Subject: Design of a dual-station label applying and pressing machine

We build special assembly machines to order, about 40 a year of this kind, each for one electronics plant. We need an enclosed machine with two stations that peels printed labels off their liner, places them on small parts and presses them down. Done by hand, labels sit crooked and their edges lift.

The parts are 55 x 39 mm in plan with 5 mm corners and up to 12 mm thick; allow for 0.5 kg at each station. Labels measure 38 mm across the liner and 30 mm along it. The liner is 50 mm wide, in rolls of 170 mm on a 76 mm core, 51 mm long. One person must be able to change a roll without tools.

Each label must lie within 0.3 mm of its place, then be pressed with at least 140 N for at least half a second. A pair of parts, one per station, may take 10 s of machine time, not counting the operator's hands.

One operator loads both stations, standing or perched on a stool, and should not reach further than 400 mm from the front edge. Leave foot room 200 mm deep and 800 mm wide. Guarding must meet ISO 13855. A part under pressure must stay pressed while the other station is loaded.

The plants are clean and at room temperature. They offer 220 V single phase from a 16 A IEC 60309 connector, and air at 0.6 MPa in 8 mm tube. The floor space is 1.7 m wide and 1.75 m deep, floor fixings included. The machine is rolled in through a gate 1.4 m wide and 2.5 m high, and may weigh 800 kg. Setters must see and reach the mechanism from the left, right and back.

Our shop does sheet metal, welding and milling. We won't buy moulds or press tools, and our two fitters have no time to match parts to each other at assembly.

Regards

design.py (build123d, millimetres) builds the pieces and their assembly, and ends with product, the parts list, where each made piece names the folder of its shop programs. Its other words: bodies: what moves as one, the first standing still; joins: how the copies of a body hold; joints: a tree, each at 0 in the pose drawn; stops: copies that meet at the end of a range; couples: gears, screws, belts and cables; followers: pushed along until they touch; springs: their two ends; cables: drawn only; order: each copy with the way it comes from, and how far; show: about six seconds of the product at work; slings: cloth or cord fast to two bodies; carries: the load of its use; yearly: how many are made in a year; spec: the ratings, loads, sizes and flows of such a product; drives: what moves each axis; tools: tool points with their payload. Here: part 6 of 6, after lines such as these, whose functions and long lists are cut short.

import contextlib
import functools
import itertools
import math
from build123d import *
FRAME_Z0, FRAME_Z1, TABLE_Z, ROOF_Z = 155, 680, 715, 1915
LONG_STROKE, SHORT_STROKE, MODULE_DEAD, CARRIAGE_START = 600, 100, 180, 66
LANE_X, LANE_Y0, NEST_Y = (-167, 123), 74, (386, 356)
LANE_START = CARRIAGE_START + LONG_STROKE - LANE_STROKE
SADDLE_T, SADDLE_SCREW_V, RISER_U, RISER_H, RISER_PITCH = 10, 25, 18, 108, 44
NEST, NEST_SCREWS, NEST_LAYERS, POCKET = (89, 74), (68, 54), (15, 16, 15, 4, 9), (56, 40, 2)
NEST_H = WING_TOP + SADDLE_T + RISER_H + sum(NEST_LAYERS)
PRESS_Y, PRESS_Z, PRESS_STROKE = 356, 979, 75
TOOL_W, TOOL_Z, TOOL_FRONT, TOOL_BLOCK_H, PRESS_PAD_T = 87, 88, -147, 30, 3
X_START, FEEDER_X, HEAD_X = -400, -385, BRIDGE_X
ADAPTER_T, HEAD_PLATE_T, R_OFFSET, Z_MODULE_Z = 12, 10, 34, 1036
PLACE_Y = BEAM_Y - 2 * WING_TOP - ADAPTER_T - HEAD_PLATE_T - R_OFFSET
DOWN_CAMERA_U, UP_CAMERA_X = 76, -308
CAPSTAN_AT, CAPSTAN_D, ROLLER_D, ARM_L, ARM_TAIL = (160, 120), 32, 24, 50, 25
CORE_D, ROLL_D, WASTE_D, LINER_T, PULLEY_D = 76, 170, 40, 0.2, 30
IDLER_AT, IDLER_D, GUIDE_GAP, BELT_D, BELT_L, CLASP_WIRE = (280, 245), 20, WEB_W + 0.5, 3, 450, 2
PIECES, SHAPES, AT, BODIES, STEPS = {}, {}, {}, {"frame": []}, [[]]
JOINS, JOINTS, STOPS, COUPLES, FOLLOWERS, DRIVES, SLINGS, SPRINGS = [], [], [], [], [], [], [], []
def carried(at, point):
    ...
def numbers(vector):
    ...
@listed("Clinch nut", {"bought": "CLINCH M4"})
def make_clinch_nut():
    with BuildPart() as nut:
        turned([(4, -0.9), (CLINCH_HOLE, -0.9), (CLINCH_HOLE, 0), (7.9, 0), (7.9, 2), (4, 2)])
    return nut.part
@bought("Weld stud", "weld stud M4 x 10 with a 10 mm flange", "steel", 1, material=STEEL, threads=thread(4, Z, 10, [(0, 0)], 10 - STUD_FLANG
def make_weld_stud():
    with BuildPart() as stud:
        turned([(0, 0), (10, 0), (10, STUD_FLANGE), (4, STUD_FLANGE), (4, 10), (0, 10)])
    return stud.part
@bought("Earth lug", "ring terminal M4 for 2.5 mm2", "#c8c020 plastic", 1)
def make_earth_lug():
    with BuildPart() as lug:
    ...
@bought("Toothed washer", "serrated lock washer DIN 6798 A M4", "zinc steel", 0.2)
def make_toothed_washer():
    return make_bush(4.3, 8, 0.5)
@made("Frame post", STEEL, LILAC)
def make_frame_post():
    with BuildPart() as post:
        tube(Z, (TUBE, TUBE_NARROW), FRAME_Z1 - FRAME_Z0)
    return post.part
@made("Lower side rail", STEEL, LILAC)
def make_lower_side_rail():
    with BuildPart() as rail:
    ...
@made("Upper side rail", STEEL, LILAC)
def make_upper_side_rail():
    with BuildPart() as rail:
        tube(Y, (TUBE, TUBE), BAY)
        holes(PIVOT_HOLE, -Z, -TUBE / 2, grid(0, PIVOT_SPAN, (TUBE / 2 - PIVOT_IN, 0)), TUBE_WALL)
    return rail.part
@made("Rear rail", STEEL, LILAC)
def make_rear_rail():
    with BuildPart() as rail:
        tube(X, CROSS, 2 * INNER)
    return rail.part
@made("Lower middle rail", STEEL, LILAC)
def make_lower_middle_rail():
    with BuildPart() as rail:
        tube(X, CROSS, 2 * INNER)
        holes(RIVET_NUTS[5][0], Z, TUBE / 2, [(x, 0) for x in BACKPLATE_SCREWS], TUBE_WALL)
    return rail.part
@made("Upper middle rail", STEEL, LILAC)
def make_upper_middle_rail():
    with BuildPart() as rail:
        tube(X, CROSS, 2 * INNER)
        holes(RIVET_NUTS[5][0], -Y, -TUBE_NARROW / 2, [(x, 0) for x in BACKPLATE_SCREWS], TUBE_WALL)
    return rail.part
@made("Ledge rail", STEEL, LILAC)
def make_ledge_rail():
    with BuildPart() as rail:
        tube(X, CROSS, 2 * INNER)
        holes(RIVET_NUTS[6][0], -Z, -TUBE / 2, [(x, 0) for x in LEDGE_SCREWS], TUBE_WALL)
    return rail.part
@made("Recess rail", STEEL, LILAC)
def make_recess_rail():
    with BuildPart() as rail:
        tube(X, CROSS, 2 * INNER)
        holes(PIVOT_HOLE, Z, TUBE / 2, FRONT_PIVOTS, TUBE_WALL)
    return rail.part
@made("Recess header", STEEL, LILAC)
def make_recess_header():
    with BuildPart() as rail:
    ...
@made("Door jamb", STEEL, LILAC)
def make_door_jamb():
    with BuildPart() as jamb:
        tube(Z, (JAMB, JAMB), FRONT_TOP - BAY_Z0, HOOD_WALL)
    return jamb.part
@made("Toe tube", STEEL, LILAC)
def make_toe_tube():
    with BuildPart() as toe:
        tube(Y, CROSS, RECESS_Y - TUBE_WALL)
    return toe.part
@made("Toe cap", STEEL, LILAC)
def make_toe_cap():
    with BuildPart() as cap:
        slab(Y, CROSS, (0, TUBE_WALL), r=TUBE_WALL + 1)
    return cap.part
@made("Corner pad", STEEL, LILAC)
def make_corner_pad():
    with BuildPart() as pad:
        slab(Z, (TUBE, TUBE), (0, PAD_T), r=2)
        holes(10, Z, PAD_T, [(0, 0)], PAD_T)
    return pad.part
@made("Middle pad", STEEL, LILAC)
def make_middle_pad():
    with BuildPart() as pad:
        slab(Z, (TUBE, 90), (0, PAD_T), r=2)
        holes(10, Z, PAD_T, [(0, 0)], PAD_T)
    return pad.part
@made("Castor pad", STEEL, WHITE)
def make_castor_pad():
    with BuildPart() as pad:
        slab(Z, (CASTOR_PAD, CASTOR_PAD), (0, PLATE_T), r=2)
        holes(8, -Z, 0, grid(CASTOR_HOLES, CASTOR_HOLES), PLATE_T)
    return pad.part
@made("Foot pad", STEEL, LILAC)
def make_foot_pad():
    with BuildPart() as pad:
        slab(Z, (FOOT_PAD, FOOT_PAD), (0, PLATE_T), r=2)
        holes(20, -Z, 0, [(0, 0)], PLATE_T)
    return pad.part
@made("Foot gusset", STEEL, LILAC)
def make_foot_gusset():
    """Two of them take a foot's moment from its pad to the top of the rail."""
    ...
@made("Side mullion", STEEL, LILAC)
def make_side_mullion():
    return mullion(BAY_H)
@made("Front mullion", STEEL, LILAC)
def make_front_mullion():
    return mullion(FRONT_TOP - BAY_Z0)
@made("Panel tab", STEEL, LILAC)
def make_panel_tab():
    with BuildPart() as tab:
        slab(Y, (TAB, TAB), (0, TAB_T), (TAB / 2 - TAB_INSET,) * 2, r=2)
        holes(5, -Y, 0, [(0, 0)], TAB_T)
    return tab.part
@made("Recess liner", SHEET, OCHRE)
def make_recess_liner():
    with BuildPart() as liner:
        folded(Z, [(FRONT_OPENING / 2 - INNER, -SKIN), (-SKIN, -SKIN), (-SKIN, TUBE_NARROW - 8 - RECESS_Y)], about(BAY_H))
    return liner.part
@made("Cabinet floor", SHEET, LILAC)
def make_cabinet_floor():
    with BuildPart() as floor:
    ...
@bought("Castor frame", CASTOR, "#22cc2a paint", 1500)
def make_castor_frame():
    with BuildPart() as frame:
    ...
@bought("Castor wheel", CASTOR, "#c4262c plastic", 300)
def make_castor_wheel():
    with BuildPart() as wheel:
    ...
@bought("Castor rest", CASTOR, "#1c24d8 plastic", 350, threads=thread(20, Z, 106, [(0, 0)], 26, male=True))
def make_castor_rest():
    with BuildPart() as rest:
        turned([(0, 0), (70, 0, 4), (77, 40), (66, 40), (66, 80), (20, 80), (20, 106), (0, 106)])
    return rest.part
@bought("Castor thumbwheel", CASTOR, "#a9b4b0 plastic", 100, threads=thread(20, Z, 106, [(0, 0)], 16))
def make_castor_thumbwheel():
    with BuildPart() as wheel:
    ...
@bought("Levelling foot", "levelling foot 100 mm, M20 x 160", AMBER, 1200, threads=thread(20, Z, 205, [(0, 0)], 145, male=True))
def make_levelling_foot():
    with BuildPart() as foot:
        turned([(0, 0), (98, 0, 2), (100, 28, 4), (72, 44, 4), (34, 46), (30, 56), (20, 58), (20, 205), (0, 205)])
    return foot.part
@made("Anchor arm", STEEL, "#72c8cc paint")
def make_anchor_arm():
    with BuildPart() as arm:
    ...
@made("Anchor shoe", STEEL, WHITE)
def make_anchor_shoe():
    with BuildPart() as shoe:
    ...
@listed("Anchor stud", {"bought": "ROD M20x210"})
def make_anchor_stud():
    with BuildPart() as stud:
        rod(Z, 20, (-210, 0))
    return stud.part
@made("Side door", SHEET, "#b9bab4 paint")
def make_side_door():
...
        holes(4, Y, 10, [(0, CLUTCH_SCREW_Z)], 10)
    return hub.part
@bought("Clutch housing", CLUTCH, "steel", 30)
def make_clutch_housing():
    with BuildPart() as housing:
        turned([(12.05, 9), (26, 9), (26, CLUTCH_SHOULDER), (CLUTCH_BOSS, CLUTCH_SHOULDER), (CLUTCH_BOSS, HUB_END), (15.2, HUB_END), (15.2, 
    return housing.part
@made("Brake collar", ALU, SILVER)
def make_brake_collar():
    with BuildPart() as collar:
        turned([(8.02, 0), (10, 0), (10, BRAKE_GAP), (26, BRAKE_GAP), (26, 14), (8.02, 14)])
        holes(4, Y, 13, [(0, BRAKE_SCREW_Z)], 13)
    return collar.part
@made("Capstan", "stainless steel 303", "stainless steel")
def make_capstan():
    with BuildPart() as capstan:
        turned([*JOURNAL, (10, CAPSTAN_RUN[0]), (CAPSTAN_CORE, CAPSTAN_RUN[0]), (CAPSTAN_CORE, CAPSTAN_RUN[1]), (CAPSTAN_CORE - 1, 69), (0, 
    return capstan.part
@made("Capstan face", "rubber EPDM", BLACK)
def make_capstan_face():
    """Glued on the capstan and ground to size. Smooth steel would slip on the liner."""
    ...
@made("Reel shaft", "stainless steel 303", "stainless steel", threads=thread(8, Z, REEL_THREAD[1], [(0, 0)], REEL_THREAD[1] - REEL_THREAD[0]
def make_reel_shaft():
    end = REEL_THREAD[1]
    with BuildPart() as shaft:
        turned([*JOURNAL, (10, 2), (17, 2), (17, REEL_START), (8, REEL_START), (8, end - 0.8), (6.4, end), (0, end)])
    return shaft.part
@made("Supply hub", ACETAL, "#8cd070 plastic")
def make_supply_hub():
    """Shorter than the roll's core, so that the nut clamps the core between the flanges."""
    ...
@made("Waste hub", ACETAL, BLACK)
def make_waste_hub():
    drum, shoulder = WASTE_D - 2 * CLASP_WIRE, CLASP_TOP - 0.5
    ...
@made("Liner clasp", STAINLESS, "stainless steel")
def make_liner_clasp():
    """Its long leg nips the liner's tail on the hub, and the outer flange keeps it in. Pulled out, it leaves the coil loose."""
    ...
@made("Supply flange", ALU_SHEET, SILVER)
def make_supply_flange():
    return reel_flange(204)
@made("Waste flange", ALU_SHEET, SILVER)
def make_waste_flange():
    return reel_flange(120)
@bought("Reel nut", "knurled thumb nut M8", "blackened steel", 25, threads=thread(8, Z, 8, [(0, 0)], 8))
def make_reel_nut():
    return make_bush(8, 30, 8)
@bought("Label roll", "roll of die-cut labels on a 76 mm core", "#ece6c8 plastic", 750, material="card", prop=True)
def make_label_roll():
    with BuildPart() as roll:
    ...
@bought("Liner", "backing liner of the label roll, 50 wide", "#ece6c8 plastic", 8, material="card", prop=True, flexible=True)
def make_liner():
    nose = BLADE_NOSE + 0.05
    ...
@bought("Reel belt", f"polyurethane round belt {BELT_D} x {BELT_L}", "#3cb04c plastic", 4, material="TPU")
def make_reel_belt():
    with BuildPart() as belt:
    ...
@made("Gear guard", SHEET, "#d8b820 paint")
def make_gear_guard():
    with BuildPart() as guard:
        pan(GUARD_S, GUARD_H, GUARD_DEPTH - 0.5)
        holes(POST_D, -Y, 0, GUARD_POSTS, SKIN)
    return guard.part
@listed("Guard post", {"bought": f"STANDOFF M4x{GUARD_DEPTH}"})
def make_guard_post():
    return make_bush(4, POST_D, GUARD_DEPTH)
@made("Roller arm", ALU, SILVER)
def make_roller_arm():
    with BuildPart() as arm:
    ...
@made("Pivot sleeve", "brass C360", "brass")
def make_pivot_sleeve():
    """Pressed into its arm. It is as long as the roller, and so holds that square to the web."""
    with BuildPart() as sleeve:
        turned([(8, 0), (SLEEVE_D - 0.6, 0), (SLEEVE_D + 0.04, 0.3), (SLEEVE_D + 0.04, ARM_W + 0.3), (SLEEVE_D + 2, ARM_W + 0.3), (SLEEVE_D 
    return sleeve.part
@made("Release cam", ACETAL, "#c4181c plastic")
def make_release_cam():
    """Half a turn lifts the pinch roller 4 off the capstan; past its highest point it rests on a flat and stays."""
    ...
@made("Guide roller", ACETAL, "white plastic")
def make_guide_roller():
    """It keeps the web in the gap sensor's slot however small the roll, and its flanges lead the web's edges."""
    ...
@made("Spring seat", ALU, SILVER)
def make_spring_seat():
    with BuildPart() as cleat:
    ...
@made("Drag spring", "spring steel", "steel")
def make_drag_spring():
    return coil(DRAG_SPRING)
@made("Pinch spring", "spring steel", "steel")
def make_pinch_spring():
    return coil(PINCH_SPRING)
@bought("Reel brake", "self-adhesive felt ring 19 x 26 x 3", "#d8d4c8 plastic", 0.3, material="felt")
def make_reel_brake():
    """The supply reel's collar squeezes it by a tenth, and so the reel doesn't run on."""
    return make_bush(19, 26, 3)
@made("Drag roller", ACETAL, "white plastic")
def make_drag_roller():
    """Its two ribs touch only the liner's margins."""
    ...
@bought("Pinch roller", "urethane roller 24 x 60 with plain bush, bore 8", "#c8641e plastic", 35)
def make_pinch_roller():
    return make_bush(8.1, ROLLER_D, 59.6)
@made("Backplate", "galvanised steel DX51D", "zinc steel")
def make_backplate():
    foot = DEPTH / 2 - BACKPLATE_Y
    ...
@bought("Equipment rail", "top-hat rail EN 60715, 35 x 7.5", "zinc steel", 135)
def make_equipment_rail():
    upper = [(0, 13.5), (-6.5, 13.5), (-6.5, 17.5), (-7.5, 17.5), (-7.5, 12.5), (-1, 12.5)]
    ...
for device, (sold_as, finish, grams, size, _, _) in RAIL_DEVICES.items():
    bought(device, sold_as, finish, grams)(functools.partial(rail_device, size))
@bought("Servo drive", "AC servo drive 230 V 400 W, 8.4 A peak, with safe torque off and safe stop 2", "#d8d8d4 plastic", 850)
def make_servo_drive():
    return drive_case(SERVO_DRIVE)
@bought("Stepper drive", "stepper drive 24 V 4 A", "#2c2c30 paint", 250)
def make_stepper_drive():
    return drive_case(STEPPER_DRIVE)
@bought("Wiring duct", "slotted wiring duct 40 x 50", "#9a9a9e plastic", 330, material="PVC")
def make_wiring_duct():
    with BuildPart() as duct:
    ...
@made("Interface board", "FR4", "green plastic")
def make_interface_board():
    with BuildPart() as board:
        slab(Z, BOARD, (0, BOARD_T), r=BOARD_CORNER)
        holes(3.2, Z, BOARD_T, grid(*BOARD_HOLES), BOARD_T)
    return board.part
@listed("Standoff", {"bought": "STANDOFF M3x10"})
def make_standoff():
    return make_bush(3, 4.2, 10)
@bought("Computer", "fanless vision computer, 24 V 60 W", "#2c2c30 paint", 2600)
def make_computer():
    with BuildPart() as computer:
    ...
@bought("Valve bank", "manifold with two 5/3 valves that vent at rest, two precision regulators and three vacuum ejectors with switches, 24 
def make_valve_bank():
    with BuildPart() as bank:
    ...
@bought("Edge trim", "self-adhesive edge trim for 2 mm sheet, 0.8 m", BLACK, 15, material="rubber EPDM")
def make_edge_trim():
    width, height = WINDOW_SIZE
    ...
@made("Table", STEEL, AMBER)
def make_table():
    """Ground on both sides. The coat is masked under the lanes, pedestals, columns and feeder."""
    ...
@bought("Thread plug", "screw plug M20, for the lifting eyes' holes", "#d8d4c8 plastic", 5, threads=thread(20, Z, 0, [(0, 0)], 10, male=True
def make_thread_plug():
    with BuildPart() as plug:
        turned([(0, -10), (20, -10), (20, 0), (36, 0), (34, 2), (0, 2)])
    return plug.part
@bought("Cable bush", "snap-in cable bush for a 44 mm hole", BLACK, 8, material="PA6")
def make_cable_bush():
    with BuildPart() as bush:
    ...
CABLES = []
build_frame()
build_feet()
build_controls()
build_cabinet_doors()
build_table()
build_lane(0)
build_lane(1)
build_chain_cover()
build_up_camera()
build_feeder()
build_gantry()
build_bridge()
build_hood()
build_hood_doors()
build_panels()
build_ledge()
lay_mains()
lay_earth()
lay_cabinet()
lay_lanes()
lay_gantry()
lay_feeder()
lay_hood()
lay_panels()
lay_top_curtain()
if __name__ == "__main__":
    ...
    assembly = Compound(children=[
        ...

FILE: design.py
        *[at * SHAPES["Flush rivet nut M4"]() for at in AT["Flush rivet nut M4"]],  # Flush rivet nut M4
        *[at * SHAPES["Cap screw M8x20"]() for at in AT["Cap screw M8x20"]],  # Cap screw M8x20
        *[at * SHAPES["Nut M20"]() for at in AT["Nut M20"]],  # Nut M20
        *[at * SHAPES["Cap screw M6x35"]() for at in AT["Cap screw M6x35"]],  # Cap screw M6x35
        *[at * SHAPES["Button screw M4x6"]() for at in AT["Button screw M4x6"]],  # Button screw M4x6
        *[at * SHAPES["Button screw M5x12"]() for at in AT["Button screw M5x12"]],  # Button screw M5x12
        *[at * SHAPES["Button screw M5x16"]() for at in AT["Button screw M5x16"]],  # Button screw M5x16
        *[at * SHAPES["Nut M4"]() for at in AT["Nut M4"]],  # Nut M4
        *[at * SHAPES["Button screw M4x10"]() for at in AT["Button screw M4x10"]],  # Button screw M4x10
        *[at * SHAPES["Shoulder screw 6x4"]() for at in AT["Shoulder screw 6x4"]],  # Shoulder screw 6x4
        *[at * SHAPES["Button screw M3x8"]() for at in AT["Button screw M3x8"]],  # Button screw M3x8
        *[at * SHAPES["Countersunk screw M10x30"]() for at in AT["Countersunk screw M10x30"]],  # Countersunk screw M10x30
        *[at * SHAPES["Cap screw M5x35"]() for at in AT["Cap screw M5x35"]],  # Cap screw M5x35
        *[at * SHAPES["Dowel 6x16"]() for at in AT["Dowel 6x16"]],  # Dowel 6x16
        *[at * SHAPES["Dowel 5x16"]() for at in AT["Dowel 5x16"]],  # Dowel 5x16
        *[at * SHAPES["Cap screw M4x16"]() for at in AT["Cap screw M4x16"]],  # Cap screw M4x16
        *[at * SHAPES["Cap screw M5x20"]() for at in AT["Cap screw M5x20"]],  # Cap screw M5x20
        *[at * SHAPES["Cap screw M4x25"]() for at in AT["Cap screw M4x25"]],  # Cap screw M4x25
        *[at * SHAPES["Bearing 6000 outer ring"]() for at in AT["Bearing 6000 outer ring"]],  # Bearing 6000 outer ring
        *[at * SHAPES["Bearing 6000 inner ring"]() for at in AT["Bearing 6000 inner ring"]],  # Bearing 6000 inner ring
        *[at * SHAPES["Cap screw M3x20"]() for at in AT["Cap screw M3x20"]],  # Cap screw M3x20
        *[at * SHAPES["Cap screw M4x20"]() for at in AT["Cap screw M4x20"]],  # Cap screw M4x20
        *[at * SHAPES["Bearing 7001 outer ring"]() for at in AT["Bearing 7001 outer ring"]],  # Bearing 7001 outer ring
        *[at * SHAPES["Bearing 7001 inner ring"]() for at in AT["Bearing 7001 inner ring"]],  # Bearing 7001 inner ring
        *[at * SHAPES["Countersunk screw M3x10"]() for at in AT["Countersunk screw M3x10"]],  # Countersunk screw M3x10
        *[at * SHAPES["Cap screw M3x25"]() for at in AT["Cap screw M3x25"]],  # Cap screw M3x25
        *[at * SHAPES["Cap screw M5x16"]() for at in AT["Cap screw M5x16"]],  # Cap screw M5x16
        *[at * SHAPES["Set screw M4x8"]() for at in AT["Set screw M4x8"]],  # Set screw M4x8
        *[at * SHAPES["Button screw M3x16"]() for at in AT["Button screw M3x16"]],  # Button screw M3x16
        *[at * SHAPES["Button screw M3x10"]() for at in AT["Button screw M3x10"]],  # Button screw M3x10
        *[at * SHAPES["Dowel 6x20"]() for at in AT["Dowel 6x20"]],  # Dowel 6x20
        *[at * SHAPES["Button screw M4x12"]() for at in AT["Button screw M4x12"]],  # Button screw M4x12
        *[at * SHAPES["Cap screw M5x50"]() for at in AT["Cap screw M5x50"]],  # Cap screw M5x50
        *[at * SHAPES["Cap screw M3x8"]() for at in AT["Cap screw M3x8"]],  # Cap screw M3x8
        *[at * SHAPES["Cap screw M6x30"]() for at in AT["Cap screw M6x30"]],  # Cap screw M6x30
        *[at * SHAPES["Cap screw M5x25"]() for at in AT["Cap screw M5x25"]],  # Cap screw M5x25
        *[at * SHAPES["Button screw M3x12"]() for at in AT["Button screw M3x12"]],  # Button screw M3x12
        AT["Shoulder screw 8x70"][0] * SHAPES["Shoulder screw 8x70"](),  # Shoulder screw 8x70-1
        *[at * SHAPES["Cap screw M4x14"]() for at in AT["Cap screw M4x14"]],  # Cap screw M4x14
        *[at * SHAPES["Bearing 688 outer ring"]() for at in AT["Bearing 688 outer ring"]],  # Bearing 688 outer ring
        *[at * SHAPES["Bearing 688 inner ring"]() for at in AT["Bearing 688 inner ring"]],  # Bearing 688 inner ring
        *[at * SHAPES["Set screw M4x6"]() for at in AT["Set screw M4x6"]],  # Set screw M4x6
        *[at * SHAPES["Dowel 5x20"]() for at in AT["Dowel 5x20"]],  # Dowel 5x20
        *[at * SHAPES["Shoulder screw 8x60"]() for at in AT["Shoulder screw 8x60"]],  # Shoulder screw 8x60
        *[at * SHAPES["Button screw M4x20"]() for at in AT["Button screw M4x20"]],  # Button screw M4x20
        AT["Shoulder screw 8x20"][0] * SHAPES["Shoulder screw 8x20"](),  # Shoulder screw 8x20-1
        *[at * SHAPES["Cap screw M8x30"]() for at in AT["Cap screw M8x30"]],  # Cap screw M8x30
        *[at * SHAPES["Cap screw M10x30"]() for at in AT["Cap screw M10x30"]],  # Cap screw M10x30
        *[at * SHAPES["Cap screw M8x16"]() for at in AT["Cap screw M8x16"]],  # Cap screw M8x16
        *[at * SHAPES["Cap screw M3x10"]() for at in AT["Cap screw M3x10"]],  # Cap screw M3x10
        *[at * SHAPES["Shoulder screw 6x20"]() for at in AT["Shoulder screw 6x20"]],  # Shoulder screw 6x20
        AT["Dowel 3x26"][0] * SHAPES["Dowel 3x26"](),  # Dowel 3x26-1
        AT["Set screw M4x5"][0] * SHAPES["Set screw M4x5"](),  # Set screw M4x5-1
        *[at * SHAPES["Cap screw M3x16"]() for at in AT["Cap screw M3x16"]],  # Cap screw M3x16
        *[at * SHAPES["Cap screw M6x20"]() for at in AT["Cap screw M6x20"]],  # Cap screw M6x20
        *[at * SHAPES["Nut M8"]() for at in AT["Nut M8"]],  # Nut M8
        *[at * SHAPES["Cap screw M5x30"]() for at in AT["Cap screw M5x30"]],  # Cap screw M5x30
        AT["Countersunk screw M4x12"][0] * SHAPES["Countersunk screw M4x12"](),  # Countersunk screw M4x12-1
        *[at * SHAPES["Nut M3"]() for at in AT["Nut M3"]],  # Nut M3
        *[at * SHAPES["Cap screw M4x8"]() for at in AT["Cap screw M4x8"]],  # Cap screw M4x8
        *[at * SHAPES["Button screw M3x5"]() for at in AT["Button screw M3x5"]],  # Button screw M3x5
        *[at * SHAPES["Button screw M5x8"]() for at in AT["Button screw M5x8"]],  # Button screw M5x8
        *[at * SHAPES["Button screw M6x10"]() for at in AT["Button screw M6x10"]],  # Button screw M6x10
        *[at * SHAPES["Button screw M6x16"]() for at in AT["Button screw M6x16"]],  # Button screw M6x16
    ])

# One cycle on each lane: the shuttle carries its part in, the head fetches a label, passes the camera and places it, and the press holds it down.
# While one press holds, all axes rest under power and the operator changes the part on the other lane
FETCH, LOOK, DOWN = FEEDER_X - HEAD_X, UP_CAMERA_X - HEAD_X, NEST_H + TABLE_Z - (Z_MODULE_Z + CARRIAGE_START + SHORT_STROKE + PLATEN_FACE)
LOAD_Y, PRESSED = LANE_Y0 + LANE_START + 10, PRESS_Z + TOOL_Z - TOOL_BLOCK_H - PRESS_PAD_T - (TABLE_Z + NEST_H - POCKET[2])

FED = [{"label feed": -turn, "supply reel": -turn * CAPSTAN_D / ROLL_D, "drag roller": turn * CAPSTAN_D / ROLLER_D, "guide roller": -turn * CAPSTAN_D / IDLER_D} for turn in (140, 280)]
SHOW = [
    ({"left shuttle": PLACE_Y - NEST_Y[0], "right press": PRESSED, "X": FETCH, **FED[0]}, 0.9),
    ({"Z": DOWN}, 0.4), ({"Z": 0}, 0.4),
    ({"X": LOOK, "R": 90, "right press": 0}, 0.4),
    ({"X": LANE_X[0] - HEAD_X, "R": 180}, 0.3), ({"Z": DOWN}, 0.4), ({"Z": 0}, 0.4),
    ({"left shuttle": PRESS_Y - NEST_Y[0], "right shuttle": LOAD_Y - NEST_Y[1], "X": FETCH, "R": 0, **FED[1]}, 0.8),
    ({"left press": PRESSED}, 0.4), ({"left press": PRESSED}, 0.6),
    ({"right shuttle": PLACE_Y - NEST_Y[1], "Z": DOWN}, 0.9), ({"Z": 0}, 0.4),
    ({"X": LANE_X[1] - HEAD_X, "R": -180, "left press": 0}, 0.7), ({"Z": DOWN}, 0.4), ({"Z": 0}, 0.4),
    ({"left shuttle": LOAD_Y - NEST_Y[0], "right shuttle": 0, "X": 0, "R": 0}, 0.8),
]

VACUUM_WAYS = [(carried(HEAD_AT, (0, 0, -18)), carried(HEAD_AT, (0, 0, PLATEN_FACE + 1))),
               *[(Vector(x, y, TABLE_Z + SADDLE_TOP + RISER_H - 16), Vector(x, y, TABLE_Z + NEST_H - POCKET[2] - 1)) for x, y in zip(LANE_X, NEST_Y)]]

product = {
    "name": "Dual-station label applying and pressing machine",
    "yearly": 40,

    "pieces": PIECES,
    "bodies": BODIES,
    "joins": JOINS,
    "joints": JOINTS,
    "stops": STOPS,
    "couples": COUPLES,
    "followers": FOLLOWERS,
    "drives": DRIVES,
    "slings": SLINGS,
    "springs": SPRINGS,
    # Rails. 220 V 16 A in 1.5 mm2: inlet, isolator, filter, C16 breaker with residual current trip, terminals. From there the C10 breaker and two
    #   contactors in series feed the four servo drives (1 mm2, 8.4 A peak each), and the C6 breaker both 24 V supplies (0.75 mm2).
    #   24 V 10 A logic, first supply, by the fuse block: controller, sensors and tower 2 A, safety relay 2 A, safety controller and curtains 2 A, network switch 1 A,
    #   light controller 2 A, computer 4 A, screen 2 A, four fans 1 A.
    #   24 V 10 A power, second supply, by the fuse block: both stepper drives 6.3 A, through the contactors' third poles, and the interface board 2 A
    #   for valves and brake.
    # Shuttle, X and Z servos: a drive each, by a motor cable with its earth core and an encoder cable through the backplate's window. Z's brake lies in its
    #   motor cable and is switched by the board's transistor from its drive's output. R and feed steppers: a drive each, one cable.
    # Fork, home and gap sensors, vacuum switches and the upper green button: controller inputs, one lead each along the upper duct.
    # The air unit's pressure switch shares the dump valve's cable. Earth: see lay_earth; the hood doors carry nothing electric.
    # Cameras: network switch, power over the same cable. Ring lights and work lamp: light controller. Screen: computer and logic rail.
    # Valve bank: seven of the board's eight outputs, for four press coils and three ejectors. Tower: three controller outputs, for red, green and buzzer.
    # Emergency stop. Both red buttons and the hood's door switches: the safety relay in two channels, which drops both contactors, the drives'
    #   safe torque off inputs and the air unit's dump valve. The lower green button resets it.
    # Loading. Either light curtain, on two inputs of its own: the safety controller, which leaves mains, 24 V and air on. It has the servo drives brake and hold under watch
    #   (safe stop 2), opens the common lead of the press valves, so that the check valves hold each press where it is and a closed one keeps its
    #   force, and has the controller pause the steppers at holding current. Label and parts keep their vacuum. With both curtains clear, a lane's
    #   start button and the middle one, pressed within 0.5 s, let the cycle go on.
    "cables": CABLES,
    "order": STEPS[0],
    "show": [{"move": move, "seconds": seconds} for move, seconds in SHOW],
    "tools": [{"on": "Platen face-1", "at": [HEAD_X, PLACE_Y, Z_MODULE_Z + CARRIAGE_START + SHORT_STROKE + PLATEN_FACE], "payload_kg": 0.05},
              *[{"on": f"{side} nest plate-1", "at": [x, y, TABLE_Z + NEST_H], "payload_kg": 0.5} for side, x, y in zip(("Left", "Right"), LANE_X, NEST_Y)]],
    "carries": [{"on": [f"{side} nest plate-1"], "newtons": 205} for side in ("Left", "Right")],
    "spec": {"grams": 660000, "volts": 220, "watts": 3000, "flows": [{"of": "air", "bar": 0.6, "in": numbers(a), "out": numbers(b), "bore": 1.5} for a, b in VACUUM_WAYS]},
}
